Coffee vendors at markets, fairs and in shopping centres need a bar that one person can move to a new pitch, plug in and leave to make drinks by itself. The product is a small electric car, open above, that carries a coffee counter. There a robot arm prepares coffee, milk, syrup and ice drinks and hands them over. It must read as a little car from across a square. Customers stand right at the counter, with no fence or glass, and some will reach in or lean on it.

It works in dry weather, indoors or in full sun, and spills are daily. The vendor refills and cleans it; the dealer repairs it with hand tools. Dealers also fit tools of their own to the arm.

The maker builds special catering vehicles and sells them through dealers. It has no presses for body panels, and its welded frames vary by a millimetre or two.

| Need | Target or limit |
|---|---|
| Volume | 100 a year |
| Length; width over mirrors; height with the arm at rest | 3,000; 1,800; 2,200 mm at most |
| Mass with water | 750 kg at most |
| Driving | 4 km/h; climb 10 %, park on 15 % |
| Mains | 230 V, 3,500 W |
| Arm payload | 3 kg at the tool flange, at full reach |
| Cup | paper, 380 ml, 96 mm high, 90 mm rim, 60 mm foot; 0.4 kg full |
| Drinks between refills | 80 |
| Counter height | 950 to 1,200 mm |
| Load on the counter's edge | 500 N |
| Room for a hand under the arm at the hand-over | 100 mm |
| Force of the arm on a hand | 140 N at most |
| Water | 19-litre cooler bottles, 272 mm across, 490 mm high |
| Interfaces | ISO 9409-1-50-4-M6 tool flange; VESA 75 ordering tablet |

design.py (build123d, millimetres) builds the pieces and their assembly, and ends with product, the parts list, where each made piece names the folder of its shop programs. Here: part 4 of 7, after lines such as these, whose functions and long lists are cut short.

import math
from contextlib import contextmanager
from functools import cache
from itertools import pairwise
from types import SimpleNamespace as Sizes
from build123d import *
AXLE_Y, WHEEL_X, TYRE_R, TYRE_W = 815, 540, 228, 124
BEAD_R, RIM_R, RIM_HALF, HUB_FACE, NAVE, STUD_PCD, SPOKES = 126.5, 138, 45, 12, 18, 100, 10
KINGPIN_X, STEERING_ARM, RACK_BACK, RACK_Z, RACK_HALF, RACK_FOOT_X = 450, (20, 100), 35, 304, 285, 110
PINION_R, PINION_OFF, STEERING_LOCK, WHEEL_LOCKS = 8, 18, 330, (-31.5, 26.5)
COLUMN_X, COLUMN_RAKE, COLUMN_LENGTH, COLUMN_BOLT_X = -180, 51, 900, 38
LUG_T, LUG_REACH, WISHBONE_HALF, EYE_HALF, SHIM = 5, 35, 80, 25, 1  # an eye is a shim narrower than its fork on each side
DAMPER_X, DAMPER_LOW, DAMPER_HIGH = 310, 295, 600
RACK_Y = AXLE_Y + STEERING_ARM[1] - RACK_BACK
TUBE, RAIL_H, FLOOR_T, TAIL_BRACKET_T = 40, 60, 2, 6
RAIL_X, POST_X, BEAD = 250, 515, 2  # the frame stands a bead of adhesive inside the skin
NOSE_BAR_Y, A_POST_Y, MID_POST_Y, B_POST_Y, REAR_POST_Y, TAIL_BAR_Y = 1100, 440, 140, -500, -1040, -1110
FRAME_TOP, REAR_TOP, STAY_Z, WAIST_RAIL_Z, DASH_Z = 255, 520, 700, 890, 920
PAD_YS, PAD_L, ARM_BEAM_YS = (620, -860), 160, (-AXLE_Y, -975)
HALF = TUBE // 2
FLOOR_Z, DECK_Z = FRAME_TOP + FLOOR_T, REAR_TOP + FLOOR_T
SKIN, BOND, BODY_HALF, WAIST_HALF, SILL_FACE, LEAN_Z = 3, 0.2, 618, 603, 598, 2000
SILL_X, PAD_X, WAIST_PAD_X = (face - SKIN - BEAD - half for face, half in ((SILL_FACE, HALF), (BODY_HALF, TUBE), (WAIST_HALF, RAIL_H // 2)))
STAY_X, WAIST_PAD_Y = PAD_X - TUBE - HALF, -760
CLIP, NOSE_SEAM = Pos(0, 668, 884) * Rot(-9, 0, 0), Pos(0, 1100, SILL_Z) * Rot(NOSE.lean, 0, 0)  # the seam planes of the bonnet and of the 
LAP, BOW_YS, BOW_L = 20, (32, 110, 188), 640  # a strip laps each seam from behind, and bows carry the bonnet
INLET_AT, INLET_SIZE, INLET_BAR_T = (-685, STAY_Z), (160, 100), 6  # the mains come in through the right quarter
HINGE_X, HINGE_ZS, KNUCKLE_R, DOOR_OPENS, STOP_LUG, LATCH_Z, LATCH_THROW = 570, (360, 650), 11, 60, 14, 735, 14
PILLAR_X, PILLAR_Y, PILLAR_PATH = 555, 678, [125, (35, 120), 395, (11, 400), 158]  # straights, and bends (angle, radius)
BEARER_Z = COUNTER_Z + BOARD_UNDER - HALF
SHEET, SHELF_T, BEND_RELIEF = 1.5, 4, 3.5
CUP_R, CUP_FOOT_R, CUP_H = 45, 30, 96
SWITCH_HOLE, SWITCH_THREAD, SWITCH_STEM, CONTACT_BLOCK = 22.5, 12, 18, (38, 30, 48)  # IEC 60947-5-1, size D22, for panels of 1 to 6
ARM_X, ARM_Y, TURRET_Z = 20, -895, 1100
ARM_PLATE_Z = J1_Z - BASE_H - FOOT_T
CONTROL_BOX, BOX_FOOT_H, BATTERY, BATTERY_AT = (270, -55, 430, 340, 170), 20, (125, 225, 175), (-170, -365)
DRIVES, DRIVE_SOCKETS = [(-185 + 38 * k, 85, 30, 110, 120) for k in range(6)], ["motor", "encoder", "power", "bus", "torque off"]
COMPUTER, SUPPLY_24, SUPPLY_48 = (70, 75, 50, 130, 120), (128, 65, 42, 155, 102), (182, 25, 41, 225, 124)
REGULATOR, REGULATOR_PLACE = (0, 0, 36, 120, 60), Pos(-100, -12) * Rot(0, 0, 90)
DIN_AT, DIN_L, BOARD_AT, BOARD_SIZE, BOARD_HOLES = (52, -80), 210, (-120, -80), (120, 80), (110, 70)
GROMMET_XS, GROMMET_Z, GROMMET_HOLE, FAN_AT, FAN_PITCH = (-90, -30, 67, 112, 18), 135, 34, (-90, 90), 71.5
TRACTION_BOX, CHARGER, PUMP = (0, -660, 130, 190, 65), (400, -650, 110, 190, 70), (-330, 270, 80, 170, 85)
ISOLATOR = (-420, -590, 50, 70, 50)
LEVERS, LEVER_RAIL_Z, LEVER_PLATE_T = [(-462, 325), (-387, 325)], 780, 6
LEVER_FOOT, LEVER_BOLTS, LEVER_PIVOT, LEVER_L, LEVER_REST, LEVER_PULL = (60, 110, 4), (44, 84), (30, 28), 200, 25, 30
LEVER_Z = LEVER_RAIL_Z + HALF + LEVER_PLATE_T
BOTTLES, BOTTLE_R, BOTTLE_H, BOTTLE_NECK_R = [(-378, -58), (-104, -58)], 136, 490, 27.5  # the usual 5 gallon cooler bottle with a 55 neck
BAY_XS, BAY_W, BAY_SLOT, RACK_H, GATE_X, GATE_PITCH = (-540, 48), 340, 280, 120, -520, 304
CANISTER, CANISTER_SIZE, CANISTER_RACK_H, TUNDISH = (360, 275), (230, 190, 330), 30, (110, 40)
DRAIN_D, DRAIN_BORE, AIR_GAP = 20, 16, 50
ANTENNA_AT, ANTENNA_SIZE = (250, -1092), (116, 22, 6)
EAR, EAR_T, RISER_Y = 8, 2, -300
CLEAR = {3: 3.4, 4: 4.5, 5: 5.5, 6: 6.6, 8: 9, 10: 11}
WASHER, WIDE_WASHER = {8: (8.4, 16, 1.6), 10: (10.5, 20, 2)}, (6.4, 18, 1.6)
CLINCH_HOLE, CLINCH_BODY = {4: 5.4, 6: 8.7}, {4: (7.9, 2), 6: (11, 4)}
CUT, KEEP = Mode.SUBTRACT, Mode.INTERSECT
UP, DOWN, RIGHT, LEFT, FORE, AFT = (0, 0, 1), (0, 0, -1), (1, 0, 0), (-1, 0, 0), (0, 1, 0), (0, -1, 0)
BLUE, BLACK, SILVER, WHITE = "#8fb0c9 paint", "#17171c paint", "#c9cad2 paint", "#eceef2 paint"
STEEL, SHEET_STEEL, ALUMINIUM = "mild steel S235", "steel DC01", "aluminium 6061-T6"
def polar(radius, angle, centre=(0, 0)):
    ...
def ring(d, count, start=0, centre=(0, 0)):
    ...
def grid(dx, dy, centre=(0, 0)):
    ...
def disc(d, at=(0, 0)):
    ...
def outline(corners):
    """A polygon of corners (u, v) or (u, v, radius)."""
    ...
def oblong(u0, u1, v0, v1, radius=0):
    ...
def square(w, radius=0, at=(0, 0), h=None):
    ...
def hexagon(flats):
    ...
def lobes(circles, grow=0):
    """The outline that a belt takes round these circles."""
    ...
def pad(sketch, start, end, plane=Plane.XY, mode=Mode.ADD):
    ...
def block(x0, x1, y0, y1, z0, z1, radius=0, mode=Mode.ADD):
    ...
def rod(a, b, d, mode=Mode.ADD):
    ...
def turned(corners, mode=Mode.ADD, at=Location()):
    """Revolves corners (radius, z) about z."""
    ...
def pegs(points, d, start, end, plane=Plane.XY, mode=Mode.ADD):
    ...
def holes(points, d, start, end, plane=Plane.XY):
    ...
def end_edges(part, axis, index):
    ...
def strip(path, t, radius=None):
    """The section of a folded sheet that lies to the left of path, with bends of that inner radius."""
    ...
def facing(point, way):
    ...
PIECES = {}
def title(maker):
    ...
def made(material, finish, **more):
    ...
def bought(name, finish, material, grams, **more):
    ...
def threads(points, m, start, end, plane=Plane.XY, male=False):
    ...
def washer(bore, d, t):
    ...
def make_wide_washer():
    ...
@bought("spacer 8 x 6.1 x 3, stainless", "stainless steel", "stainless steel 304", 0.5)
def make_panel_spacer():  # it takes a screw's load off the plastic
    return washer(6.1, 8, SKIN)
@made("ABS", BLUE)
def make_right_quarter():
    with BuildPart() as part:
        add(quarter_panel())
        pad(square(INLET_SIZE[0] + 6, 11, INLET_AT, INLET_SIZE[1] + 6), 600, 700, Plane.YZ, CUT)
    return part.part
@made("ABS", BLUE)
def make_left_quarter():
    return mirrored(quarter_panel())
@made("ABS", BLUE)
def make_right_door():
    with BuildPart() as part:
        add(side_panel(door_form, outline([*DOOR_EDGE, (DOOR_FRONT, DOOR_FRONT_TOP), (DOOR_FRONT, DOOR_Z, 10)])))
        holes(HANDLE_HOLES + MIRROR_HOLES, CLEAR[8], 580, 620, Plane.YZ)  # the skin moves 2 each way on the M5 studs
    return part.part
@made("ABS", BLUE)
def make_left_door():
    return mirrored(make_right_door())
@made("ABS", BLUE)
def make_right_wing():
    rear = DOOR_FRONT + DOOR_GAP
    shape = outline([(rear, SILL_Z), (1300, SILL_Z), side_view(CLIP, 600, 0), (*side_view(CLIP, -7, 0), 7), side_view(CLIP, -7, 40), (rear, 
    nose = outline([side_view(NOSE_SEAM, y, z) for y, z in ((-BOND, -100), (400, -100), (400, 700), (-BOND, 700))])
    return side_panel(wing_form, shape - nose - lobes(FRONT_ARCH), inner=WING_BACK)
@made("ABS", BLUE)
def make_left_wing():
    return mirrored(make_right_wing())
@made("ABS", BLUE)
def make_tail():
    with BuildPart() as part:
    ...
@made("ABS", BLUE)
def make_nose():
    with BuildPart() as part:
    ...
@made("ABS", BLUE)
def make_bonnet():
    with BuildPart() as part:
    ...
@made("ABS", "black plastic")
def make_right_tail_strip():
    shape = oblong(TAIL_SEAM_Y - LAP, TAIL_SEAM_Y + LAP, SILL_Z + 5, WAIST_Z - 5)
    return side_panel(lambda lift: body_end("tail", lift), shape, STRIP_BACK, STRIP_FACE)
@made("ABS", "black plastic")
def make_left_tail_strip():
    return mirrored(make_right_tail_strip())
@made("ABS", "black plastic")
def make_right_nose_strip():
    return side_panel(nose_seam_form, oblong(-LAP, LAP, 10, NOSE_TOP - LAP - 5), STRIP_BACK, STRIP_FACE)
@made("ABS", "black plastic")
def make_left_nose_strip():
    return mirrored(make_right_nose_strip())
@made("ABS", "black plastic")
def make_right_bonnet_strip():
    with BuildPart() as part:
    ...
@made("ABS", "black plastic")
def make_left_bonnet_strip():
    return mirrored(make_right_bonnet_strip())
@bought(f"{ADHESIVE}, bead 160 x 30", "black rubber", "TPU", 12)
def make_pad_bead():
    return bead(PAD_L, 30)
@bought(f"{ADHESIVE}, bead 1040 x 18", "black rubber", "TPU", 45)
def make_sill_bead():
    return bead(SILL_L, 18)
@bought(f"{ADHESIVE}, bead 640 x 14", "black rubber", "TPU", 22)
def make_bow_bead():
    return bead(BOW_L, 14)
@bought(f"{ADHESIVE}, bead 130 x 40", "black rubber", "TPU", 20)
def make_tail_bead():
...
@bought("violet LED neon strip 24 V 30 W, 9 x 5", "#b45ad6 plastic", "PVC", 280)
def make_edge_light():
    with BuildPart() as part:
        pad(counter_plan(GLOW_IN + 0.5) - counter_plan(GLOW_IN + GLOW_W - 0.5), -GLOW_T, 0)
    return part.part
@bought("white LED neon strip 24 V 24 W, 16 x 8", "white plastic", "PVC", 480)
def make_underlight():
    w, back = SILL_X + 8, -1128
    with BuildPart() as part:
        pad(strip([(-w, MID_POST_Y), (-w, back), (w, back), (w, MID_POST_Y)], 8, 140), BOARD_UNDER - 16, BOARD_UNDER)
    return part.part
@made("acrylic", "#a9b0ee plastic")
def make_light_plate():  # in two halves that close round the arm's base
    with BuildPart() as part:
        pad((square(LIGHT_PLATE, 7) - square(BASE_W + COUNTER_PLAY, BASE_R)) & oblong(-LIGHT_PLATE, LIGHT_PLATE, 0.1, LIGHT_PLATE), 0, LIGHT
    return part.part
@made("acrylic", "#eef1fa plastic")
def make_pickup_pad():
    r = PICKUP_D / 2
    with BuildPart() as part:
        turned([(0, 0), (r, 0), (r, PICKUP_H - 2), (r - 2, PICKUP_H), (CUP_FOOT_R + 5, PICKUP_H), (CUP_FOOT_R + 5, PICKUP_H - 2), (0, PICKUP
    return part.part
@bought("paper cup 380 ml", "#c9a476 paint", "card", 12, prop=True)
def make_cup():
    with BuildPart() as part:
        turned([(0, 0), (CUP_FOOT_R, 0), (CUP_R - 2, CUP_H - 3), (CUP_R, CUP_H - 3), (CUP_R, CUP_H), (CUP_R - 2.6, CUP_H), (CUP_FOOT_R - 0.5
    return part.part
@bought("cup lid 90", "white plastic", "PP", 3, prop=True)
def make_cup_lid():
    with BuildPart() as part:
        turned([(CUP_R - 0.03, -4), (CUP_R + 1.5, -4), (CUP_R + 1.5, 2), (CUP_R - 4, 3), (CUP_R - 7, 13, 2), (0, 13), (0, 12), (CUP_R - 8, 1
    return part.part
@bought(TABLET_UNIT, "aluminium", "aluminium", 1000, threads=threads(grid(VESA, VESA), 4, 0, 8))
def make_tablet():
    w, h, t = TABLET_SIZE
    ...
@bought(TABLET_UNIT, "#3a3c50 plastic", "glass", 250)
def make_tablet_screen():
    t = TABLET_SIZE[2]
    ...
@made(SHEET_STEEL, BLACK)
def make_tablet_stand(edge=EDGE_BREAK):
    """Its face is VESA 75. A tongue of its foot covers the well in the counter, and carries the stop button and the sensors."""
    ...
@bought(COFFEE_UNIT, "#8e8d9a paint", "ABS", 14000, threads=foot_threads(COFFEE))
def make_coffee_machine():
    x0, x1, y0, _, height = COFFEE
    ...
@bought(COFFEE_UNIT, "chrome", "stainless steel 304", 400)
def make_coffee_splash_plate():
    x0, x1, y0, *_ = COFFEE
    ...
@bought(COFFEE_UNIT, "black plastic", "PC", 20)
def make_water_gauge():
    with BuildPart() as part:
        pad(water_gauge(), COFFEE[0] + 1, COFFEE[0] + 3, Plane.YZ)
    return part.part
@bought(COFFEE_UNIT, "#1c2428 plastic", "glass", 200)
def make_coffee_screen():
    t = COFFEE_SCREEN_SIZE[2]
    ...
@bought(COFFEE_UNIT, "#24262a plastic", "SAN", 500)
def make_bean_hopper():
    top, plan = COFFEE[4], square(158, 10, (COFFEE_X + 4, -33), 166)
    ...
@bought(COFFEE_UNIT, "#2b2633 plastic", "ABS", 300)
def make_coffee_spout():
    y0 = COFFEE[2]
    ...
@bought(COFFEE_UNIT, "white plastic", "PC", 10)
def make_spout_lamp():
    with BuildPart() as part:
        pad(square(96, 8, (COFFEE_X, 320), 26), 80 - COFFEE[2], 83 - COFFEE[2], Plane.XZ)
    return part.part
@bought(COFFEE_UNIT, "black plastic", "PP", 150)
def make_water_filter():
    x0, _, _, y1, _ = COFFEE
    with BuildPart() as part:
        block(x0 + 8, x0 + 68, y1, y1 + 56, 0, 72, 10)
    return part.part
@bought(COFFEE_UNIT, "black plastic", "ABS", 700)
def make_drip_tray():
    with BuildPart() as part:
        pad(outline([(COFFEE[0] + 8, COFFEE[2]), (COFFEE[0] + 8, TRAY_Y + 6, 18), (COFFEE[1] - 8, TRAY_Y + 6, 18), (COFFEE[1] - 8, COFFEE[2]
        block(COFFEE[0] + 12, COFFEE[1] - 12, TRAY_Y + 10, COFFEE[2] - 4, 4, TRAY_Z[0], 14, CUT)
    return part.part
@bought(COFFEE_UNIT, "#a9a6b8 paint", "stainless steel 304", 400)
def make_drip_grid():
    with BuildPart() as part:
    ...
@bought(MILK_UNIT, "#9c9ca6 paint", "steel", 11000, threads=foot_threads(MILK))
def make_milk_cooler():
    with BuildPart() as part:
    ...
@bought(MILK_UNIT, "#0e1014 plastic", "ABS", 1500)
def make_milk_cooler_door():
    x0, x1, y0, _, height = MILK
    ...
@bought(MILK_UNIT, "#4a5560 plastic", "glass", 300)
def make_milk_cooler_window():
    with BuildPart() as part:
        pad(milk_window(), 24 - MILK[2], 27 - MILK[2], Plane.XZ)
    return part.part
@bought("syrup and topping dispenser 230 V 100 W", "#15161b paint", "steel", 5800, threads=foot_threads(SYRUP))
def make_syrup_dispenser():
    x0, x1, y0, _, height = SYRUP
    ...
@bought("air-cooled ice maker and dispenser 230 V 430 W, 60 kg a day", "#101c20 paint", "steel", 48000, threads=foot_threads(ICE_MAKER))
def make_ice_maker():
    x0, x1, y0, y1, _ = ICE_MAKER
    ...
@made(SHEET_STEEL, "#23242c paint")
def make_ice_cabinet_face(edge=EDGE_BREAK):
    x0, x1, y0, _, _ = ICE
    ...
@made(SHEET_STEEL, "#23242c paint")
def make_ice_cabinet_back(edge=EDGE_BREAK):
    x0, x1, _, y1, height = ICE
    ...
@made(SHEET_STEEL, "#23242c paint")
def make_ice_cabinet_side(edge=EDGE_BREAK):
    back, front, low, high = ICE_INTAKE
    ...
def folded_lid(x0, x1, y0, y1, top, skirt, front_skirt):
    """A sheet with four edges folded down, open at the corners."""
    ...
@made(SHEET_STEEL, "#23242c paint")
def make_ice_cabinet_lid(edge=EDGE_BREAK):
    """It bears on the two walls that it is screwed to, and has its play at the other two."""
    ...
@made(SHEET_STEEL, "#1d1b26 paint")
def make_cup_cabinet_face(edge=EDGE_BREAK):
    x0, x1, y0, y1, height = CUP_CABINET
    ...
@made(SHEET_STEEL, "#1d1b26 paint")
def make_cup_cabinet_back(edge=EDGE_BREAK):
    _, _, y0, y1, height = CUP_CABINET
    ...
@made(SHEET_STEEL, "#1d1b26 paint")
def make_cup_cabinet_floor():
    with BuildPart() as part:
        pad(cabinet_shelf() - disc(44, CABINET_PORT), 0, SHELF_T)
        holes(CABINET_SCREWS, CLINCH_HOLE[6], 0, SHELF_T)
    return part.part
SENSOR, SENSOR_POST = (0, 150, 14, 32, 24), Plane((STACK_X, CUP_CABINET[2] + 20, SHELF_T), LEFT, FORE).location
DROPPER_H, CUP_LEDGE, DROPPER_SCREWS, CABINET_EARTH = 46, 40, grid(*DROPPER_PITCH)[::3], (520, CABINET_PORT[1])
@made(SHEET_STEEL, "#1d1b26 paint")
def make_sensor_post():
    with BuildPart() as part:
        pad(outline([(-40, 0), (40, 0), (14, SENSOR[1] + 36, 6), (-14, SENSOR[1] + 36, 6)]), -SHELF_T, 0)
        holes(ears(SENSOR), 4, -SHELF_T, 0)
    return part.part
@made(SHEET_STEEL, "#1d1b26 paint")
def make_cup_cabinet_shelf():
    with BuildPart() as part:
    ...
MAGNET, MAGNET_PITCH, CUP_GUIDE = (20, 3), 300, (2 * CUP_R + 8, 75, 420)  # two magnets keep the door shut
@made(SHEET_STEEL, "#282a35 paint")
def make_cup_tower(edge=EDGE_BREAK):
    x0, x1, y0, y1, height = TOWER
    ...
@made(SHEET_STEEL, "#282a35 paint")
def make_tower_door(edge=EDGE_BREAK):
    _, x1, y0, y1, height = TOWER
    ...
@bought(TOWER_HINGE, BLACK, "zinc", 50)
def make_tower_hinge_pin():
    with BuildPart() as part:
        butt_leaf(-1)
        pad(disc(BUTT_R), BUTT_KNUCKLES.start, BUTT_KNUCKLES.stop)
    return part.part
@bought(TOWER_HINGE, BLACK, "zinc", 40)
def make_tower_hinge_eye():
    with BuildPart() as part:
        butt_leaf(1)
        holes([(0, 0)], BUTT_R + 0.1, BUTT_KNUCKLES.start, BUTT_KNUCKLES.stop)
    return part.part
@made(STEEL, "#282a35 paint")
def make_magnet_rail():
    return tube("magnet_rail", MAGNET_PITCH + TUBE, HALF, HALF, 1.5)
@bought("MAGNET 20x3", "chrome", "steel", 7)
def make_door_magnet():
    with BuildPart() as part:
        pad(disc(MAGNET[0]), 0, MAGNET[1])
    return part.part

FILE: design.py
@bought("cup dropper for 90 mm cups, 24 V 8 W", "black plastic", "ABS", 520)
def make_cup_dropper():
    """It hangs under the shelf by its flange."""
    with BuildPart() as part:
        block(-58, 80, -52, 52, -4, 0, 6)
        pad(disc(102) + oblong(0, 78, -46, 46, 10) - square(20, 0, DROPPER_SCREWS[1]), -DROPPER_H, -4)
        holes([(0, 0)], 2 * CUP_R - 3, -DROPPER_H, 0)
        holes([(0, 0)], 2 * CUP_R + 3, -CUP_LEDGE, 0)
        holes(DROPPER_SCREWS, CLEAR[4], -4, 0)
    return part.part


@bought("sleeve of 55 paper cups 380 ml", "#c9a476 paint", "card", 660, prop=True)
def make_cup_stack():
    with BuildPart() as part:
        turned([(0, 3 - CUP_H), (CUP_FOOT_R, 3 - CUP_H), (CUP_R - 2, 0), (CUP_R, 0), (CUP_R, 435), (CUP_R - 2.6, 435), (CUP_FOOT_R, 343), (0, 343)])
    return part.part


@made(SHEET_STEEL, "#282a35 paint")
def make_cup_guide():  # open toward the door, for refilling
    with BuildPart() as part:
        channel(*CUP_GUIDE)
    return part.part


# ======== Electrics and water


def cased(unit, sockets=2, fins=0, m=4, ear_t=EAR_T):
    """A casing on two ears, with keyed sockets on top and cooling slots in its sides."""
    _, _, w, length, height = unit
    with BuildPart() as part:
        pad(square(w, 3, h=length), 0, height)
        pad(square(min(w, 40) - 2, 3, h=length + 4 * EAR), 0, ear_t)
        holes(ears((0, 0, w, length, height)), CLEAR[m], 0, ear_t)
        for k in range(sockets):
            y = length * ((k + 0.5) / sockets - 0.5)
            pad(outline([(-5, y - 9), (5, y - 9), (5, y + 9), (-2, y + 9), (-5, y + 6)]), height - 5, height, mode=CUT)
        if fins:
            with Locations((0, 0, height / 2)), GridLocations(w, length / (fins + 1), 2, fins):
                Box(6, 4, 0.7 * height, mode=CUT)
    return part.part

@bought("servo drive 48 V 10 A, 20 A peak, with separate logic and brake supplies, safe torque off and safely limited speed, position and torque", "#30343c paint", "aluminium", 380)
def make_servo_drive():
    return cased(DRIVES[0], len(DRIVE_SOCKETS), 7)


@bought("motion computer 24 V 25 W with EtherCAT, RS-485 and 4G router", "aluminium", "aluminium", 900)
def make_motion_computer():
    return cased(COMPUTER, 4, 9)


@bought("4G blade antenna on foam tape, with coaxial lead and SMA plug", "black plastic", "ABS", 40)
def make_antenna():
    """It hangs under the counter's board, behind the frame and inside the plastic tail."""
    length, w, t = ANTENNA_SIZE
    with BuildPart() as part:
        pad(square(length, 4, h=w), -t, 0)
    return part.part


@bought("enclosed power supply 230 V to 24 V 360 W", "zinc steel", "aluminium", 750)
def make_control_supply():
    return cased(SUPPLY_24, 2, 9)


@bought("enclosed power supply 230 V to 48 V 600 W", "zinc steel", "aluminium", 950)
def make_arm_supply():
    return cased(SUPPLY_48, 2, 12)


@bought("shunt regulator for a 48 V rail, clamps at 53 V, with 5 ohm resistor, 25 W continuous, and thermal cut-out", "aluminium", "aluminium", 280)
def make_shunt_regulator():
    """It takes what the motors feed back when the arm sinks or slows down."""
    return cased(REGULATOR, 1, 7)


POWER_STUDS, STUD_H = [(40, y) for y in range(-72, 73, 36)], 8  # three phases, minus and plus
TRACTION_PLUGS = 6


@bought("traction controller 60 V 80 A, set to 60 A in the phases and 4 km/h, with contactor, brake output, a stop loop that feeds both coils, and fused 12 V converter", "aluminium", "aluminium", 2100)
def make_traction_controller():
    with BuildPart() as part:
        add(cased(TRACTION_BOX, TRACTION_PLUGS, 12))
        pegs(POWER_STUDS, 14, TRACTION_BOX[4], TRACTION_BOX[4] + STUD_H)
    return part.part


@bought("battery charger 230 V to 60 V 400 W, fused, with drive-inhibit contact, and RS-485 to enable charging", "aluminium", "aluminium", 1700)
def make_charger():
    return cased(CHARGER, 3, 12)


@bought("battery isolator 80 V with 100 A fuse", "red plastic", "PA6 V0", 260)
def make_battery_isolator():
    return cased(ISOLATOR)


@bought("instrument cluster 12 V 3 W with key, direction, lamp and wiper switches", "black plastic", "ABS", 320)
def make_instrument_cluster():
    with BuildPart() as part:
        add(cased(CLUSTER, 0))
        pad(square(170, 8, (0, 36), 38), CLUSTER[3] / 2 - 3, CLUSTER[3] / 2, Plane.XZ, CUT)
    return part.part


@bought("hold-to-run hand throttle 5 V, IP65; let go, it stops the motor and drops its brake", "black plastic", "PA6-GF30", 180)
def make_shunt_control():
    _, _, w, _, height = SHUNT_CONTROL
    with BuildPart() as part:
        add(cased(SHUNT_CONTROL, 0))
        pad(lobes([(-w, height + 10, 3), (10, height - 2, 5)]), -12, 12, Plane.XZ)
    return part.part


SWITCH_THREADS = threads([(0, 0)], 22, 0, -SWITCH_STEM, male=True)


def post_sensor(height):
    """It looks along y."""
    with BuildPart() as part:
        turned([(0, -SWITCH_STEM), (11, -SWITCH_STEM), (11, 0), (15, 0), (15, height, 4), (0, height)])
        pad(square(14, 3, (0, height - 14)), -15, -12, Plane.XZ, CUT)
    return part.part


@bought("time-of-flight sensor 24 V 1 W on an M22 post 130 high, IP65, for a cup on the pad", "black plastic", "PC", 70, threads=SWITCH_THREADS)
def make_pad_sensor():
    return post_sensor(130)


@bought("ultrasonic safety sensor 24 V 3 W on an M22 post 124 high, IP65, PL d, beam of 34 degrees, two safe outputs", "black plastic", "PBT-GF30", 90, threads=SWITCH_THREADS)
def make_hand_sensor():
    """Its beam lies between the pad and the customer, from the tablet to the coffee machine, and passes clear of cup and fork."""
    return post_sensor(124)


@bought("photoelectric cup sensor 24 V 0.5 W", "#8c1c22 plastic", "ABS", 25)
def make_cup_sensor():
    return cased(SENSOR, 1)


@bought("diaphragm water pump 24 V 30 W with pressure switch", "black plastic", "PP", 1100)
def make_water_pump():
    _, _, w, length, height = PUMP
    with BuildPart() as part:
        add(cased((0, 0, w - 20, length, 12), 0))
        pad(disc(w - 10, (0, height / 2)), -length / 2, length / 2 - 50, Plane.XZ)
        block(-w / 2, w / 2, -length / 2, 50 - length / 2, 8, height, 8)
    return part.part


BRAKE_UNIT, PARKING_UNIT = "hand brake lever 6:1 with master cylinder and return spring", "parking brake lever 6:1 with ratchet and release button"


def lever_arm(angle):
    """Its side view; it points aft, and rises at this angle."""
    return Pos(*LEVER_PIVOT) * Rot(0, 0, 180 - angle) * oblong(0, LEVER_L / 2, -8, 8)


def lever_base():
    w, length, t = LEVER_FOOT
    swept = Pos(*LEVER_PIVOT) * sector(LEVER_L / 2, 180 - LEVER_REST - LEVER_PULL, 180 - LEVER_REST)
    pad(square(w, 6, h=length), 0, t)
    pad(square(30, 3, h=length), t, 50)
    pad(disc(28.2, LEVER_PIVOT) + swept + lever_arm(LEVER_REST) + lever_arm(LEVER_REST + LEVER_PULL), -6.1, 6.1, Plane.YZ, CUT)
    holes([LEVER_PIVOT], 10.1, -15, 15, Plane.YZ)
    holes(grid(*LEVER_BOLTS), CLEAR[6], 0, t)


def hand_lever(button=0):
    def along(length):
        return 0, *polar(length, 180 - LEVER_REST, LEVER_PIVOT)

    with BuildPart() as part:
        pad(disc(28, LEVER_PIVOT) + lever_arm(LEVER_REST), -6, 6, Plane.YZ)
        pegs([LEVER_PIVOT], 10, -15, 15, Plane.YZ)
        rod(along(LEVER_L / 2 - 10), along(LEVER_L - button), 26)
        rod(along(LEVER_L / 2), along(LEVER_L), 12)
    return part.part


@bought(BRAKE_UNIT, "aluminium", "aluminium", 550)
def make_master_cylinder():
    with BuildPart() as part:
        lever_base()
        pegs([(0, 43)], 22, 50, 80)  # the reservoir
    return part.part


@bought(BRAKE_UNIT, "black paint", "steel", 350)
def make_brake_lever():
    return hand_lever()


@bought(PARKING_UNIT, "black paint", "steel", 500)
def make_parking_ratchet():
    with BuildPart() as part:
        lever_base()
    return part.part


@bought(PARKING_UNIT, "black paint", "steel", 380)
def make_parking_lever():
    """About 90 N on it set both drums to the 270 Nm that a ramp of 20 % asks."""
    return hand_lever(button=8)


BATTERY_POSTS = ring(68, 2, 0, (0, -85))


@bought("sealed lead traction battery 12 V 58 Ah, with terminal caps", "#2f6b4a plastic", "PP", 15500)
def make_battery():
    with BuildPart() as part:
        pad(square(BATTERY[0] - 1, 5, h=BATTERY[1]), 0, BATTERY[2])
        pegs(BATTERY_POSTS, 16, BATTERY[2], BATTERY[2] + STUD_H)
    return part.part


@made(SHEET_STEEL, BLACK)
def make_battery_strap():
    w, top = STRAP_HALF + SHELF_T, BATTERY[2]
    with BuildPart() as part:
        pad(strip([(-w - 36, 0), (-w, 0), (-w, top), (w, top), (w, 0), (w + 36, 0)], SHELF_T), -25, 25, Plane.XZ)
        holes(STRAP_BOLTS, CLEAR[8], 0, SHELF_T)
    return part.part


BOTTLE_UNIT = "water bottle 19 l with vented push-on cap, limp suction tube, and foot strainer with 24 V float switch"
CANISTER_UNIT = "waste water canister 12 l with open tundish, overflow spigot and 24 V float switch"
STRAINER_H, FLOAT_LEAD_X, WASTE_FLOAT, FLOAT_PLUG_H, OVERFLOW_Z = 45, 10, (-80, 0, CANISTER_SIZE[2] - 25), 8, 285


@bought(BOTTLE_UNIT, "#8fb8e0 plastic", "PET", 750)
def make_water_bottle():
    r, neck, top = BOTTLE_R, BOTTLE_NECK_R, BOTTLE_H
    with BuildPart() as part:
        turned([(0, 0), (r - 12, 0), (r, 12), (r, 350), (neck, 430), (neck, top), (neck - 2, top), (neck - 2, 429), (r - 2, 349), (r - 2, 13), (r - 13, 2), (0, 2)])
    return part.part


@bought(BOTTLE_UNIT, "white plastic", "LDPE", 15)
def make_bottle_cap():
    """Its hose and lead reach to the sill, where it is pushed on."""
    r = BOTTLE_NECK_R
    with BuildPart() as part:
        turned([(4.5, 0), (r, 0), (r, -25), (r + 2, -25), (r + 2, 2), (4.5, 2)])
        holes([(FLOAT_LEAD_X, 0)], 4, 0, 2)
    return part.part


@bought(BOTTLE_UNIT, "white plastic", "PP", 60)
def make_bottle_float_switch():
    """It lies in the weighted strainer at the end of the suction tube."""
    with BuildPart() as part:
        pad(disc(32), 0, STRAINER_H)
        with Locations((0, 0, 10)), PolarLocations(16, 8):
            Box(8, 3, 14, mode=CUT)
    return part.part


@bought(CANISTER_UNIT, "white plastic", "HDPE", 640)
def make_waste_canister():
    (w, length, top), (mouth, rise), shoulder = CANISTER_SIZE, TUNDISH, WASTE_FLOAT[2]
    with BuildPart() as part:
        pad(square(w, 25, h=length), 0, shoulder)
        turned([(0, 0), (28, 0), (28, top), (mouth / 2, top + rise), (0, top + rise)])
        pegs([(0, OVERFLOW_Z)], 16, -length / 2 - 4, 0, Plane.XZ)
        pad(square(w - 4, 23, h=length - 4), 2, shoulder - 2, mode=CUT)
        turned([(0, 2), (25, 2), (25, top), (mouth / 2 - 3, top + rise), (0, top + rise)], CUT)
        holes([WASTE_FLOAT[:2]], 6, shoulder - 2, shoulder)
        holes([(0, OVERFLOW_Z)], 10.5, -length / 2 - 4, 0, Plane.XZ)
    return part.part


@bought(CANISTER_UNIT, "white plastic", "PP", 12)
def make_waste_float_switch():
    """It hangs from the canister's shoulder, on which its plug stands."""
    with BuildPart() as part:
        turned([(0, -65), (8, -65), (8, -40), (3, -40), (3, 0), (6, 0), (6, FLOAT_PLUG_H), (0, FLOAT_PLUG_H)])
    return part.part


@bought("bulkhead hose tail 16, M22 x 1", "white plastic", "PP", 10, threads=SWITCH_THREADS)
def make_drain_spout():
    r = DRAIN_BORE / 2
    with BuildPart() as part:
        turned([(r - 1, -SWITCH_STEM), (11, -SWITCH_STEM), (11, 0), (15, 0), (15, 4), (r + 0.5, 4), (r + 0.5, 22), (r + 1.2, 22), (r, 30), (r - 1, 30)])
    return part.part


INLET_UNIT = "flush mains inlet IP44 with sprung flap: IEC 60309 230 V 32 A, and a two-pole main switch that trips at 25 A or 30 mA to earth"
INLET_DEPTH, INLET_RIM, INLET_PANEL = BODY_HALF - STAY_X - HALF - INLET_BAR_T, 4, 66
COUPLER_AT, MAIN_SWITCH_AT = (-26, 0), (36, 0)


def inlet_flange():
    return square(INLET_SIZE[0] + 16, 14, h=INLET_SIZE[1] + 16)


@bought(INLET_UNIT, "black plastic", "PA6", 610)
def make_mains_inlet():
    w, h = INLET_SIZE
    with BuildPart() as part:
        pad(square(w, 8, h=h), 0, INLET_DEPTH)
        pad(inlet_flange(), INLET_DEPTH, INLET_DEPTH + INLET_RIM)
        pad(square(w - 8, 4, h=h - 8), INLET_PANEL, INLET_DEPTH + INLET_RIM, mode=CUT)
        holes([COUPLER_AT], 58, INLET_PANEL - 46, INLET_PANEL)
        pegs(ring(25, 3, -90, COUPLER_AT), 6, INLET_PANEL - 46, INLET_PANEL - 2)
        holes(INLET_SCREWS, CLEAR[5], 0, 5)
        holes(INLET_SCREWS, 10, 5, INLET_PANEL)
    return part.part


@bought(INLET_UNIT, "#dcdcd8 plastic", "PA6 V0", 15)
def make_main_breaker():
    with BuildPart() as part:
        pad(square(36, 1, MAIN_SWITCH_AT, 45), INLET_PANEL, INLET_PANEL + 6)
        pad(square(30, 1, MAIN_SWITCH_AT, 8), INLET_PANEL + 6, INLET_PANEL + 14)
    return part.part


@bought(INLET_UNIT, BLUE, "ABS", 90)
def make_inlet_flap():
    with BuildPart() as part:
        pad(inlet_flange(), INLET_DEPTH + INLET_RIM, INLET_DEPTH + 2 * INLET_RIM)
        fillet(end_edges(part, Axis.Z, -1), 3)
    return part.part


@bought("lock nut M22 x 1 for a panel switch", "black plastic", "PA6", 3, threads=threads([(0, 0)], 22, -6, 0))
def make_switch_nut():
    with BuildPart() as part:
        pad(hexagon(28) - disc(22), -6, 0)
    return part.part


STOP_UNIT = "emergency stop button 22 mm, IP65, with three break contacts for 24 V and 60 V 2 A"


@bought(STOP_UNIT, "red plastic", "PA6", 30, threads=threads([(0, 0)], 22, 0, -SWITCH_THREAD, male=True))
def make_stop_button():
    with BuildPart() as part:
        turned([(0, -SWITCH_STEM), (10, -SWITCH_STEM), (10, -SWITCH_THREAD), (11, -SWITCH_THREAD), (11, 0), (15, 0), (15, 10), (9, 10), (9, 16), (20, 16), (20, 27, 7), (0, 29)])
    return part.part


@bought(STOP_UNIT, "black plastic", "PA6 V0", 40)
def make_stop_contacts():
    """The block locks onto the button's stem once the nut is tight."""
    w, h, depth = CONTACT_BLOCK
    with BuildPart() as part:
        pad(square(w, 6, h=h), -depth, -SWITCH_THREAD)
        holes([(0, 0)], 20, -SWITCH_STEM, 0)
    return part.part


@bought("reset push button 22 mm, 24 V, IP65, with lead", "#2a5cb8 plastic", "PA6", 25, threads=SWITCH_THREADS)
def make_reset_button():
    with BuildPart() as part:
        turned([(0, -SWITCH_STEM), (11, -SWITCH_STEM), (11, 0), (14, 0), (14, 6, 2), (10, 6), (10, 5), (0, 5)])
    return part.part


# The control box is a welded tub on feet. Its cover has eaves all round, and the front eave comes down over the fan
BOX_LIP, FAN_HOOD = 20, (42, 130)
BOX_W, BOX_L, BOX_H = CONTROL_BOX[2] / 2, CONTROL_BOX[3] / 2, CONTROL_BOX[4]
BOX_UNITS, LID_SCREWS, DIN_SCREWS = [*DRIVES, COMPUTER, SUPPLY_24, SUPPLY_48], grid(2 * BOX_W - 80, 2 * BOX_L + BOX_LIP), ring(DIN_L - 20, 2, 0, DIN_AT)
CHASSIS_T, CHASSIS_LIFT, FAN_SCREWS = 6, 8, grid(FAN_PITCH, FAN_PITCH, FAN_AT)[::3]
PLATE_EARTH, BOX_EARTH, COVER_EARTH, EARTH_LUG_T, EARTH_LUG_L = (195, -112), (195, 110), (175, -130), 1, 11
CHASSIS_Z = SHEET + CHASSIS_LIFT + CHASSIS_T


@made(SHEET_STEEL, "#b9bcc0 paint")
def make_control_box():
    lip = BOX_H - SHEET
    with BuildPart() as part:
        pad(strip([(-BOX_L - BOX_LIP, lip), (-BOX_L, lip), (-BOX_L, 0), (BOX_L, 0), (BOX_L, lip), (BOX_L + BOX_LIP, lip)], SHEET), -BOX_W, BOX_W, Plane.YZ)
        holes(BOX_SCREWS, CLEAR[4], 0, SHEET)
        holes(LID_SCREWS, CLINCH_HOLE[4], lip, BOX_H)
        holes([(x, GROMMET_Z) for x in GROMMET_XS], GROMMET_HOLE, BOX_L - 2, BOX_L, Plane.XZ)
        holes([BOX_EARTH], CLINCH_HOLE[4], BOX_L - 2, BOX_L, Plane.XZ)
        holes(FAN_SCREWS, CLINCH_HOLE[4], -BOX_L, 2 - BOX_L, Plane.XZ)
        for k in range(-2, 3):
            pad(lobes([(FAN_AT[0] + way * (30 - 3 * k * k), FAN_AT[1] + 12 * k, 4) for way in (-1, 1)]), -BOX_L, 2 - BOX_L, Plane.XZ, CUT)
        for x, z in ((x, z) for x in (60, 150) for z in range(44, 100, 12)):  # the air leaves at the back, deep under the counter
            pad(lobes([(x - 35, z, 3), (x + 35, z, 3)]), BOX_L - 2, BOX_L, Plane.XZ, CUT)
    return part.part


@made(SHEET_STEEL, "#b9bcc0 paint")
def make_control_box_end():
    with BuildPart() as part:
        pad(oblong(-BOX_L, BOX_L, 0, BOX_H, 2 * SHEET), -SHEET / 2, SHEET / 2)
    return part.part


@made(SHEET_STEEL, "#b9bcc0 paint")
def make_control_box_cover():
    w, top = BOX_W + 3 * SHEET, BOX_H + SHEET
    with BuildPart() as part:
        folded_lid(-w, w, -BOX_L - BOX_LIP - 2 * SHEET, BOX_L + FAN_HOOD[0], top, 14, FAN_HOOD[1])
        holes(LID_SCREWS, CLEAR[4], BOX_H, top)
        holes([COVER_EARTH], CLINCH_HOLE[4], BOX_H, top)
    return part.part


@bought("aluminium spacer 20 x 4.4 x 20", "aluminium", "aluminium", 16)
def make_box_foot():
    return washer(4.4, 20, BOX_FOOT_H)


@made("aluminium 5052-H32", "aluminium")
def make_mounting_plate():
    with BuildPart() as part:
        pad(square(2 * BOX_W - 6, 4, h=2 * BOX_L - 12), -CHASSIS_T, 0)
        holes([*(p for unit in BOX_UNITS for p in ears(unit)), *DIN_SCREWS, PLATE_EARTH], 4, -CHASSIS_T, 0)
        holes(ears(REGULATOR), 4, -CHASSIS_T, 0, Plane(REGULATOR_PLACE))
        holes(grid(*BOARD_HOLES, BOARD_AT), 3, -CHASSIS_T, 0)
        holes(BOX_SCREWS, CLEAR[4], -CHASSIS_T, 0)
    return part.part


@bought("spacer 8 x 4.4 x 8", "brass", "brass", 2)
def make_plate_spacer():
    with BuildPart() as part:
        pad(disc(8) - disc(4.4), 0, CHASSIS_LIFT)
    return part.part


@bought("earth lug M4, with toothed lock ring", "zinc steel", "copper", 1)
def make_earth_lug():
    with BuildPart() as part:
        pad(lobes([(0, 0, 4.5), (-EARTH_LUG_L, 0, 3)]) - disc(4.3), 0, EARTH_LUG_T)
    return part.part


@bought("nylon spacer 6 x 3.2 x 8", "white plastic", "PA6", 0.2)
def make_board_spacer():
    with BuildPart() as part:
        pad(disc(6) - disc(3.2), 0, CHASSIS_LIFT)
    return part.part


BOARD_THICK, BREAKER_H = 1.6, 50


@made("FR4", "#1f6b3a plastic")
def make_station_board():
    with BuildPart() as part:
        pad(square(BOARD_SIZE[0], h=BOARD_SIZE[1]), 0, BOARD_THICK)
        holes(grid(*BOARD_HOLES), 3.2, 0, BOARD_THICK)
    return part.part


@bought("top-hat rail 35 x 7.5, 210 long", "zinc steel", "steel", 66)
def make_din_rail():
    half = [(13.5, 0), (13.5, 6.5), (17.5, 6.5), (17.5, 7.5), (12.5, 7.5), (12.5, 1)]
    with BuildPart() as part:
        pad(outline([*half, *[(-y, z) for y, z in half[::-1]]]), -DIN_L / 2, DIN_L / 2, Plane.YZ)
        holes(ring(DIN_L - 20, 2), CLEAR[4], 0, 1)
    return part.part


def rail_module(width, lever=True):
    with BuildPart() as part:
        block(0.1 - width / 2, width / 2 - 0.1, -42, 42, 2, BREAKER_H)
        if lever:
            block(0.1 - width / 2, width / 2 - 0.1, -22, 22, BREAKER_H, 72)
            block(-5, 5, -4, 6, 72, 80)
        block(-width, width, -17.5, 17.5, 0, 7.5, mode=CUT)
    return part.part


@bought("shrouded mains distribution block 230 V 40 A, live and neutral, with rail clip", "#dcdcd8 plastic", "PA6 V0", 110)
def make_mains_block():
    return rail_module(36, lever=False)


@bought("circuit breaker 230 V 16 A, live and neutral, with rail clip", "#dcdcd8 plastic", "PA6 V0", 110)
def make_breaker():
    return rail_module(18)


@bought("earth terminal block, 12 ways, with rail clip", "#9ab82c plastic", "PA6 V0", 60)
def make_earth_block():
    return rail_module(12, lever=False)


@bought("two-channel safety contactor, coil 24 V 4 W, poles for 48 V 25 A and 24 V 6 A, with mirror contact and rail clip", "#e2c21c plastic", "PA6 V0", 330)
def make_safety_contactor():
    return rail_module(45)


@bought("safety controller 24 V 5 W, PL e, with two-channel inputs, monitored reset, safe outputs, safety over EtherCAT and rail clip", "#e2c21c plastic", "PA6 V0", 170)
def make_safety_controller():
    return rail_module(22.5, lever=False)


@bought("fan 80 x 25, 24 V 2 W, with filter and finger guard", "black plastic", "PBT-GF30", 90)
def make_fan():
    with BuildPart() as part:
        pad(square(80, 4) - disc(76), 0, 25)
        pad(disc(32), 3, 25)
        for d in (46, 62):
            pad(disc(d + 2) - disc(d - 2), 23, 25)
        pad(square(78, h=4) + square(4, h=78), 23, 25)
        with Locations((0, 0, 12)), PolarLocations(25, 7):
            Box(23, 16, 1.2, rotation=(40, 0, 0))
        holes(grid(FAN_PITCH, FAN_PITCH), CLEAR[4], 0, 25)
    return part.part


@bought("rubber grommet 34 x 28", "black rubber", "rubber EPDM", 5)
def make_grommet():
    with BuildPart() as part:
        turned([(14, -2), (19, -2), (19, 0), (17, 0), (17, SHEET), (17.6, SHEET), (17, SHEET + 2), (14, SHEET + 2)])
    return part.part


# ======== Putting it together. Each call places copies, says what holds them and adds a step to the order

PLACES, BODIES, STEPS = {}, {"frame": []}, [[]]
JOINS, JOINTS, STOPS, LOOPS, COUPLES, DRIVEN, ROLLING = [], [], [], [], [], [], []
HERE, SIDES, TRAVEL, NEAR = Location(), {"left": -1, "right": 1}, 1500, 150
# Screws in tapped holes and clinch nuts take a medium thread-locker; loose nuts have nylon inserts
CAP, BUTTON = ("Cap screw", "ISO4762", "stainless"), ("Button screw", "ISO7380", "stainless")
SET, BOLT = ("Set screw", "ISO4026", "stainless"), ("Bolt", "ISO4017", "8.8 zinc")
# On the reducers' outputs. With each M5 at 9 kN and a friction of 0.15, J1 and J2 slip at 178 Nm and J3 at 135
TENSILE = ("Tensile screw", "ISO4762", "12.9")


def spot(frame, *point):
    return (frame * Pos(*point)).position


def heading(frame, way=UP):
    return spot(frame, *way) - frame.position


def listed(vector):
    return [round(c, 4) for c in vector]


def enter_copy(name, place, body):
    PLACES.setdefault(name, []).append(place)
    BODIES.setdefault(body, []).append(f"{name}-{len(PLACES[name])}")
    return BODIES[body][-1]


def step(copies, way, travel=TRAVEL):
    """The way is a direction, or a list of straight moves from the place outward."""
    STEPS[-1].append({"put": copies, "path": way} if isinstance(way, list) else {"put": copies, "from": listed(way), "travel": travel})
    return copies


def join(copy, **joins):
    for how, others in joins.items():
        JOINS.extend([copy, other, how] for other in ([others] if isinstance(others, str) else others))


def put(maker, place=HERE, way=UP, body="frame", travel=TRAVEL, **joins):
    [copy] = step([enter_copy(title(maker), place, body)], way, travel)
    join(copy, **joins)
    return copy


def put_unit(way, *parts):
    """The parts (maker, place, body) of one bought unit."""
    return step([enter_copy(title(maker), place, body) for maker, place, body in parts], way)


def put_whole(place, way, *makers):
    return put_unit(way, *[(maker, place, "frame") for maker in makers])[0]


@contextmanager
def built_aside(name, way, travel=TRAVEL):
    STEPS.append([])
    yield
    steps = STEPS.pop()
    STEPS[-1].append({"group": name, "steps": steps})
    step(["@" + name], way, travel)

def fasteners(name, standard, length, frame, points, z, up, body, path=None):
    PIECES[name] = {"bought": standard}
    return step([enter_copy(name, frame * Pos(*p, z) * Rot(90 - 90 * up, 0, 0), body) for p in points], path or heading(frame) * up, length + 30)


def screws(kind, m, length, frame, points, z=0, up=1, body="frame", path=None):
    """Screws whose heads bear at height z of the frame, and look up or down its z."""
    name, standard, grade = kind
    return fasteners(f"{name} M{m}x{length}", f"{standard} M{m}x{length} {grade}", length, frame, points, z, up, body, path)


def nuts(m, frame, points, z, up=-1, body="frame", path=None):
    return fasteners(f"Nut M{m}", f"ISO7040 M{m}", m, frame, points, z, up, body, path)


def washers(m, frame, points, z, up):
    """Gives the height of their outer face."""
    fasteners(f"Washer M{m}", f"ISO7089 M{m}", m, frame, points, z, up, "frame")
    return z + up * WASHER[m][2]


def clinch_nuts(m, sheet, frame, points, z, up, body="frame"):
    for nut in fasteners(f"Clinch nut M{m}", f"CLINCH M{m}", m, frame, points, z, up, body):
        join(nut, press=sheet)


def dowels(link, frame, points, z, up, body="frame"):
    """Pressed into a link's face, from which half of each stands out."""
    for dowel_pin in step([enter_copy(title(make_dowel_4), frame * Pos(*p, z - 6), body) for p in points], heading(frame) * up, NEAR):
        join(dowel_pin, press=link)


def put_clinched(maker, place, way, m, points, z, up, **joins):
    """A sheet whose nuts are pressed in before it is fitted."""
    with built_aside(title(maker).lower(), way):
        sheet = put(maker, place, **joins)
        clinch_nuts(m, sheet, place, points, z, up)
    return sheet


def screws_on_washers(length, frame, points, z, up=1, path=None):
    """M6, where the head would sink into wood or plastic."""
    step([enter_copy(title(make_wide_washer), frame * Pos(*p, z) * Rot(90 - 90 * up, 0, 0), "frame") for p in points], path or heading(frame) * up)
    screws(BUTTON, 6, length, frame, points, z + up * WIDE_WASHER[2], up, path=path)


def lifted(x, y, z=0):
    return [(x, y, z), (0, 0, TRAVEL)]


def sideways(y, z, side=-1):
    return [(0, y, z), (side * TRAVEL, 0, 0)]


def screwed_down(maker, unit, z, way=UP):
    put(maker, Pos(*unit[:2], z), way)
    screws(CAP, 4, 8, HERE, ears(unit), z + EAR_T, path=None if way == UP else way)


def earth(place, path=None):
    """A lug with a screw of its own, on a seat that is masked for coating."""
    put(make_earth_lug, place, path or heading(place))
    screws(CAP, 4, 6, place, CENTRE, EARTH_LUG_T, path=path)


CENTRE, LENGTHWISE, UPRIGHT, OUTWARD = [(0, 0)], Rot(0, 0, 90), Rot(0, -90, 0), Plane.YZ.location
INLET = Pos(BODY_HALF - INLET_DEPTH, *INLET_AT) * OUTWARD


def put_sleeved(maker, place, weld):
    maker()
    with built_aside(f"sleeved tube {len(STEPS[-1])}", UP):
        copy = put(maker, place, weld=weld)
        for plane, m in TUBES[PIECES[title(maker)]["folder"]].sleeves:
            at = place * plane.location
            put({6: make_crush_sleeve_6, 8: make_crush_sleeve_8, 10: make_crush_sleeve_10}[m], at, heading(at), weld=copy)
    return copy


def weld_frame():
    """Gives, for each side, the tubes that the body is bonded and hinged to."""
    low, at = FRAME_TOP - HALF, {s: Sizes() for s in SIDES.values()}
    axle = put(make_axle_member, Pos(0, B_POST_Y, low))
    for s, t in at.items():
        t.rail = put(make_main_rail, Pos(s * RAIL_X, middle(NOSE_BAR_Y, B_POST_Y) + HALF, FRAME_TOP - RAIL_H / 2) * LENGTHWISE, weld=axle)
        riggers = [put(make_outrigger, Pos(s * middle(RAIL_X, SILL_X), y, low), weld=t.rail) for y in (A_POST_Y, MID_POST_Y)]
        t.sill = put(make_sill_tube, Pos(s * SILL_X, 0, low) * LENGTHWISE, weld=[axle, *riggers])
        for way in (-1, 1):
            put(make_wishbone_bracket, Plane((s * RAIL_X, AXLE_Y + way * WISHBONE_HALF, WISHBONE_Z), (-way, 0, 0), (0, way, 0)).location, DOWN, weld=t.rail)
            put(make_pivot_lug, Plane((s * RAIL_X + way * (EYE_HALF + LUG_T / 2), B_POST_Y - HALF, low), AFT, RIGHT).location, AFT, weld=axle)
    rails = [t.rail for t in at.values()]
    bars = [put(make_cross_member, Pos(0, y, low), weld=rails) for y in (MID_POST_Y, A_POST_Y, NOSE_BAR_Y)]
    put_sleeved(make_rack_member, Pos(0, RACK_Y, low), weld=rails)
    put(make_nose_bracket, weld=bars[-1])
    floor = put_clinched(make_floor_pan, Pos(0, 0, FRAME_TOP), UP, 4, FLOOR_NUTS, 0, -1, weld=[axle, *rails])
    put(make_battery_kerb, Pos(BATTERY_AT[0], BATTERY_AT[1] + (BATTERY[1] + HALF) / 2 + 1, FLOOR_Z + HALF), weld=floor)
    put(make_bottle_rack, Pos(middle(*BAY_XS), BOTTLES[0][1], FLOOR_Z) * LENGTHWISE, weld=floor)
    put(make_canister_rack, Pos(*CANISTER, FLOOR_Z), weld=floor)
    put(make_cable_ladder, Plane((CONTROL_BOX[0] + 12, RISER_Y - 13 - LADDER[1], FLOOR_Z + LADDER[2] / 2), LEFT, FORE).location, weld=floor)
    for s, t in at.items():
        t.kick = put(make_kick_post, Pos(s * RAIL_X, B_POST_Y, middle(FLOOR_Z, REAR_TOP)) * UPRIGHT, weld=floor)
        t.rear = put(make_rear_rail, Pos(s * RAIL_X, middle(B_POST_Y, TAIL_BAR_Y) - HALF, REAR_TOP - RAIL_H / 2) * LENGTHWISE, weld=t.kick)
        t.rigger = put(make_outrigger, Pos(s * middle(RAIL_X, SILL_X), REAR_POST_Y, REAR_TOP - HALF), weld=t.rear)
        t.a_post = put(make_door_post, Pos(s * POST_X, A_POST_Y, middle(FLOOR_Z, DASH_Z - HALF)) * UPRIGHT, weld=floor)
        t.posts = [put(make_counter_post, Pos(s * POST_X, y, middle(FLOOR_Z, POST_TOP)) * UPRIGHT, weld=floor) for y in (MID_POST_Y, B_POST_Y)]
        put(make_splash_panel, Pos(min(s * (RAIL_X + HALF), s * (POST_X - HALF)), A_POST_Y + 10, FLOOR_Z) * Rot(90, 0, 0), weld=[floor, t.a_post])
        t.prop = put(make_strut_post, Pos(s * RAIL_X, AXLE_Y, middle(FRAME_TOP, STAY_Z - HALF)) * UPRIGHT, weld=t.rail)
        ends = ((A_POST_Y + HALF + STAY_L / 2, t.a_post), (B_POST_Y - HALF - STAY_L / 2, t.posts[1]))
        t.stays = [put(make_side_stay, Pos(s * STAY_X, y, STAY_Z) * LENGTHWISE, weld=post) for y, post in ends]
        t.pads = [put(make_panel_pad, Pos(s * PAD_X, y, STAY_Z) * LENGTHWISE, weld=stay) for y, stay in zip(PAD_YS, t.stays)]
        t.keeper = put(make_latch_keeper, Plane((s * (POST_X + HALF), B_POST_Y, LATCH_Z), UP, (s, 0, 0)).location, weld=t.posts[1])
    put(make_inlet_bar, INLET, RIGHT, weld=at[1].stays[1])
    put(make_drain_bracket, Pos(0, 0, SPOUT_Z), weld=at[1].posts[0])
    rear = [t.rear for t in at.values()]
    put(make_kick_panel, Pos(0, B_POST_Y + HALF + SHEET, FLOOR_Z) * Rot(90, 0, 0), weld=[t.kick for t in at.values()])
    deck = put_clinched(make_rear_deck, Pos(0, 0, REAR_TOP), [(0, 0, 5), (0, -TRAVEL, 0)], 4, DECK_NUTS, 0, -1, weld=[*rear, *(t.rigger for t in at.values())])
    tail_bar = put(make_cross_member, Pos(0, TAIL_BAR_Y, REAR_TOP - HALF), DOWN, weld=rear)
    put(make_tail_bracket, HERE, DOWN, weld=tail_bar)
    beams = []
    for y in ARM_BEAM_YS:
        posts = [put(make_arm_post, Pos(s * RAIL_X, y, middle(DECK_Z, ARM_BEAM_Z - HALF)) * UPRIGHT, weld=deck) for s in at]
        if y == -AXLE_Y:
            for (s, post), way in ((pair, way) for pair in zip(at, posts) for way in (-1, 1)):
                put(make_damper_lug, Plane((s * DAMPER_X, y + way * (HALF + LUG_T / 2), DAMPER_HIGH), (s, 0, 0), FORE).location, weld=post)
        beams.append(put(make_arm_beam, Pos(0, y, ARM_BEAM_Z), weld=posts))
    put(make_arm_plate, Pos(ARM_X, ARM_Y, ARM_PLATE_Z), weld=beams)
    strut_beam = put_sleeved(make_strut_beam, Pos(0, AXLE_Y, STAY_Z), weld=[c for t in at.values() for c in (t.prop, t.stays[0])])
    ribs = [put(make_bonnet_rib, Pos(s * RAIL_X, 0, 0) * OUTWARD, weld=strut_beam) for s in at]
    for y in BOW_YS:
        put(make_bonnet_bow, CLIP * Pos(0, y, BOW_TOP - HALF / 2), weld=ribs)
    dash_beam = put_sleeved(make_dash_beam, Pos(0, A_POST_Y, DASH_Z), weld=[t.a_post for t in at.values()])
    put_clinched(make_dashboard, HERE, [(0, 0, 5), *lifted(0, -60)], 4, DASH_NUTS, DASH_Z + HALF, -1, weld=dash_beam)
    lever_rail = put(make_lever_rail, Pos(-POST_X, middle(A_POST_Y, MID_POST_Y), LEVER_RAIL_Z) * LENGTHWISE, LEFT, weld=[at[-1].a_post, at[-1].posts[0]])
    put(make_lever_plate, Pos(0, 0, LEVER_Z), weld=lever_rail)
    for s, t in at.items():
        post = put(make_rear_post, Pos(s * POST_X, REAR_POST_Y, middle(DECK_Z, POST_TOP)) * UPRIGHT, weld=deck)
        rail = put(make_waist_rail, Pos(s * (WAIST_PAD_X - RAIL_H / 2 - HALF), middle(B_POST_Y, REAR_POST_Y), WAIST_RAIL_Z) * LENGTHWISE, weld=[post, t.posts[1]])
        t.waist = put(make_waist_pad, Pos(s * WAIST_PAD_X, WAIST_PAD_Y, WAIST_RAIL_Z) * LENGTHWISE, weld=rail)
        t.top = put_sleeved(make_counter_rail, Pos(s * POST_X, middle(MID_POST_Y, REAR_POST_Y), BEARER_Z) * LENGTHWISE, weld=[post, *t.posts])
        t.pillar = put(make_windscreen_pillar, Pos(s * PILLAR_X, 0, 0), weld=t.pads[0])
        put(make_pillar_sail, Pos(s * (PILLAR_X + HALF + 1) - 1, 0, 0) * OUTWARD, (s, 0, 0), weld=t.pillar)
    for y in (MID_POST_Y, B_POST_Y, REAR_POST_Y):
        bearer = put(make_counter_bearer, Pos(0, y, BEARER_Z), weld=[t.top for t in at.values()])
    put(make_tail_stay, HERE, AFT, weld=bearer)
    put(make_windscreen_header, pillar_plane(10).location * Pos(0, -HALF, 0), weld=[t.pillar for t in at.values()])
    return at


def hinge(name, on, moves, at, axis, **more):
    JOINTS.append({"name": name, "type": "hinge", "on": on, "moves": moves, "at": listed(at), "axis": listed(axis), **more})


def hang_door(side, s, tubes):
    """The hinges and then the latch are set to the frame as it came out, and welded before it is coated."""
    door, out, hand = f"{side} door", (s, 0, 0), Rot(0, 90 - 90 * s, 0)
    with built_aside(f"{door} frame", out):
        bottom = put(make_door_bottom_rail, Pos(s * DOOR_X, middle(*DOOR_STILE_YS), DOOR_RAIL_ZS[0]) * LENGTHWISE, UP, door)
        stiles = [put(make_door_stile, Pos(s * DOOR_X, y, middle(*DOOR_RAIL_ZS)) * UPRIGHT, UP, door, weld=bottom) for y in DOOR_STILE_YS]
        waist = put(make_door_waist_rail, Pos(s * (DOOR_X + 10), middle(DOOR_STILE_YS[0] + HALF, DOOR_RAIL_END), LATCH_Z) * LENGTHWISE, UP, door, weld=stiles)
        for maker in (make_handle_plate, make_mirror_plate):
            put(maker, Pos(s * (WAIST_HALF - SKIN - SHELF_T / 2) - SHELF_T / 2, 0, 0) * OUTWARD, UP, door, weld=waist)
        for z in HINGE_ZS:
            place = Pos(s * HINGE_X, A_POST_Y, z) * hand
            pin, eye = put_unit((-s, 0, 0), (make_door_hinge_pin, place, "frame"), (make_door_hinge_eye, place, door))
            join(pin, weld=tubes.a_post)
            join(eye, weld=stiles[0])
    place = Pos(s * (DOOR_X - 10), B_POST_Y + 39, LATCH_Z) * hand
    case, bolt = put_unit(lifted(0, 30), (make_latch_case, place, door), (make_latch_bolt, place, f"{side} latch"))
    join(case, weld=waist)
    hinge(door, "frame", door, (s * HINGE_X, A_POST_Y, HINGE_ZS[0]), (0, 0, s), range=[0, DOOR_OPENS], after={f"{side} latch": LATCH_THROW})
    JOINTS.append({"name": f"{side} latch", "type": "slide", "on": door, "moves": f"{side} latch", "at": listed(place.position), "axis": FORE, "range": [0, LATCH_THROW]})
    STOPS.extend([{"joint": door, "at": 0, "between": [waist, tubes.keeper]}, {"joint": door, "at": DOOR_OPENS, "between": [eye, pin]}])
    tubes.door = [bottom, waist]


def wheel_frame(s, y):
    return Plane((s * WHEEL_X, y, TYRE_R), FORE, (s, 0, 0)).location


def bolt_eye(fork, half, lug, length, way):
    """Shims take up what welding and coating have left between an eye and its fork."""
    step([enter_copy(title(make_eye_shim), fork * Pos(0, 0, z), "frame") for z in (-half, half - SHIM)], way, NEAR)
    screws(BOLT, 10, length, fork, CENTRE, half + lug)
    nuts(10, fork, CENTRE, -half - lug)


def fit_running_gear():
    axle = Pos(0, -AXLE_Y, TYRE_R)
    shafts = [(make_half_shaft, wheel_frame(s, -AXLE_Y), f"rear {side} wheel") for side, s in SIDES.items()]
    motor = [(maker, axle * Pos(MOTOR_X, *MOTOR_AT) * OUTWARD, "frame") for maker in (make_traction_motor, make_traction_brake)]
    housing, *shafts = put_unit(DOWN, (make_axle_housing, axle, "frame"), *shafts, *motor)
    for (side, s), shaft in zip(SIDES.items(), shafts):
        out, turn, kingpin = (s, 0, 0), Rot(0, 0, 90 - 90 * s), Pos(s * KINGPIN_X, AXLE_Y, TYRE_R)
        eye = facing((s * RAIL_X, AXLE_EYE[0] - AXLE_Y, AXLE_EYE[1] + TYRE_R), out)
        bolt_eye(eye, EYE_HALF, LUG_T, 75, DOWN)
        put(make_rear_damper, Pos(s * DAMPER_X, -AXLE_Y, DAMPER_LOW), [(s * 60, 0, 0), *sideways(0, 45, s)])
        for z in (DAMPER_LOW, DAMPER_HIGH):
            bolt_eye(facing((s * DAMPER_X, -AXLE_Y, z), FORE), HALF, LUG_T, 65, out)
        strut = make_right_strut if s > 0 else make_left_strut
        _, knuckle, _ = put_unit(out, (make_strut_mount, kingpin, "frame"), (strut, kingpin, f"{side} strut"), (make_front_hub, wheel_frame(s, AXLE_Y), f"front {side} wheel"))
        screws(BOLT, 10, 55, kingpin, CENTRE, STRUT_TOP + TUBE)
        _, stud = put_unit(DOWN, (make_wishbone, Pos(s * RAIL_X, AXLE_Y, WISHBONE_Z) * turn, "frame"), (make_wishbone_stud, Pos(s * KINGPIN_X, AXLE_Y, WISHBONE_Z), f"{side} strut"))
        bolt_eye(facing((s * RAIL_X, AXLE_Y, WISHBONE_Z), FORE), WISHBONE_HALF, SHELF_T, 190, DOWN)
        pinch = facing((s * (KINGPIN_X - PINCH_X), AXLE_Y, WISHBONE_Z + PINCH_Z), FORE)
        screws(BOLT, 8, 55, pinch, CENTRE, PINCH_HALF, 1, f"{side} strut")
        nuts(8, pinch, CENTRE, -PINCH_HALF, -1, f"{side} strut")
        join(stud, clamp=knuckle)
        hinge(f"{side} steer", "frame", f"{side} strut", kingpin.position, UP, range=sorted(s * lock for lock in WHEEL_LOCKS))
        hinge(f"front {side} wheel", f"{side} strut", f"front {side} wheel", wheel_frame(s, AXLE_Y).position, LEFT)
        hinge(f"rear {side} wheel", "frame", f"rear {side} wheel", wheel_frame(s, -AXLE_Y).position, LEFT)
        # One motor with its brake drives both wheels through the differential, at the controller's limit of 4 km/h; each wheel lists half
        # It then turns at 2330 rpm. Its 4.8 Nm, at 88 %, pull 920 N, which climbs 13 % continuously; the peak of 1750 N climbs 27 %, and its brake holds as much
        DRIVEN.append({"joint": f"rear {side} wheel", "by": [housing, shaft], "rated": 105, "peak": 200, "speed": 280, "brake": True})
    inner_ends = {side: Plane(spot(RACK_AT, s * RACK_HALF, 0, 0), (s * TIE_ROD.X, TIE_ROD.Y, 0), UP).location for side, s in SIDES.items()}
    rods = [(make_tie_rod, end, f"{side} tie rod") for side, end in inner_ends.items()]
    studs = [(make_tie_rod_stud, end * Pos(TIE_ROD.length, 0, 0), f"{side} strut") for side, end in inner_ends.items()]
    _, bar, pinion, *_ = put_unit([(0, 0, 90), (0, TRAVEL, 0)], (make_rack_housing, RACK_AT, "frame"), (make_rack_bar, RACK_AT, "rack"), (make_steering_pinion, COLUMN, "steering"), *rods, *studs)
    screws(BOLT, 8, 55, Pos(0, RACK_Y, 0), ring(2 * RACK_FOOT_X, 2), FRAME_TOP - TUBE, -1)
    _, column = put_unit(heading(COLUMN), (make_column_jacket, HERE, "frame"), (make_column_shaft, COLUMN, "steering"))
    join(column, press=pinion)  # a coupling on a flat, shut by its own pinch bolt
    beam = Plane((COLUMN_X, A_POST_Y, DASH_Z), RIGHT, FORE).location
    screws(BOLT, 8, 55, beam, ring(2 * COLUMN_BOLT_X, 2), HALF)
    nuts(8, beam, ring(2 * COLUMN_BOLT_X, 2), -HALF - 4)
    put(make_steering_wheel, COLUMN * Pos(0, 0, COLUMN_LENGTH - 45), [listed(heading(COLUMN) * 50), (0, 40, 130), (0, -TRAVEL, 0)], "steering")
    nuts(10, COLUMN, CENTRE, COLUMN_LENGTH - 20, 1, "steering")
    hinge("steering", "frame", "steering", COLUMN.position, heading(COLUMN), range=[-STEERING_LOCK, STEERING_LOCK])
    JOINTS.append({"name": "rack", "type": "slide", "on": "frame", "moves": "rack", "at": listed(RACK_AT.position), "axis": RIGHT, "range": [-RACK_TRAVEL, RACK_TRAVEL]})
    COUPLES.append({"follows": "rack", "drive": "steering", "ratio": -RACK_TRAVEL / STEERING_LOCK, "between": [bar, pinion], "unit": True})
    for side, end in inner_ends.items():
        nuts(8, end, [(TIE_ROD.length, 0)], ARM_UNDER, -1, f"{side} strut")
        hinge(f"{side} tie rod", "rack", f"{side} tie rod", end.position, UP, range=[-9, 9])
        LOOPS.append({"between": [f"{side} tie rod", f"{side} strut"], "type": "ball", "at": listed(spot(end, TIE_ROD.length, 0, 0)), "axis": UP})


def fit_wheels():
    for end, y in (("front", AXLE_Y), ("rear", -AXLE_Y)):
        for side, s in SIDES.items():
            body, frame, out = f"{end} {side} wheel", wheel_frame(s, y), (s, 0, 0)
            with built_aside(body, out):
                wheel = put(make_wheel, frame, out, body)
                ROLLING.append([body, put(make_tyre, frame, out, body, press=wheel)])  # its beads are levered over the rim and seated by air
                put(make_centre_cap, frame * Pos(0, 0, HUB_FACE + NAVE), out, body, press=wheel)
            step([enter_copy("Wheel nut", frame * Pos(*p, HUB_FACE + NAVE), body) for p in STUDS], out)


BOX = Pos(*CONTROL_BOX[:2], FLOOR_Z + BOX_FOOT_H)
BATTERY_XS = [BATTERY_AT[0] + BATTERY[0] * k for k in range(-2, 3)]
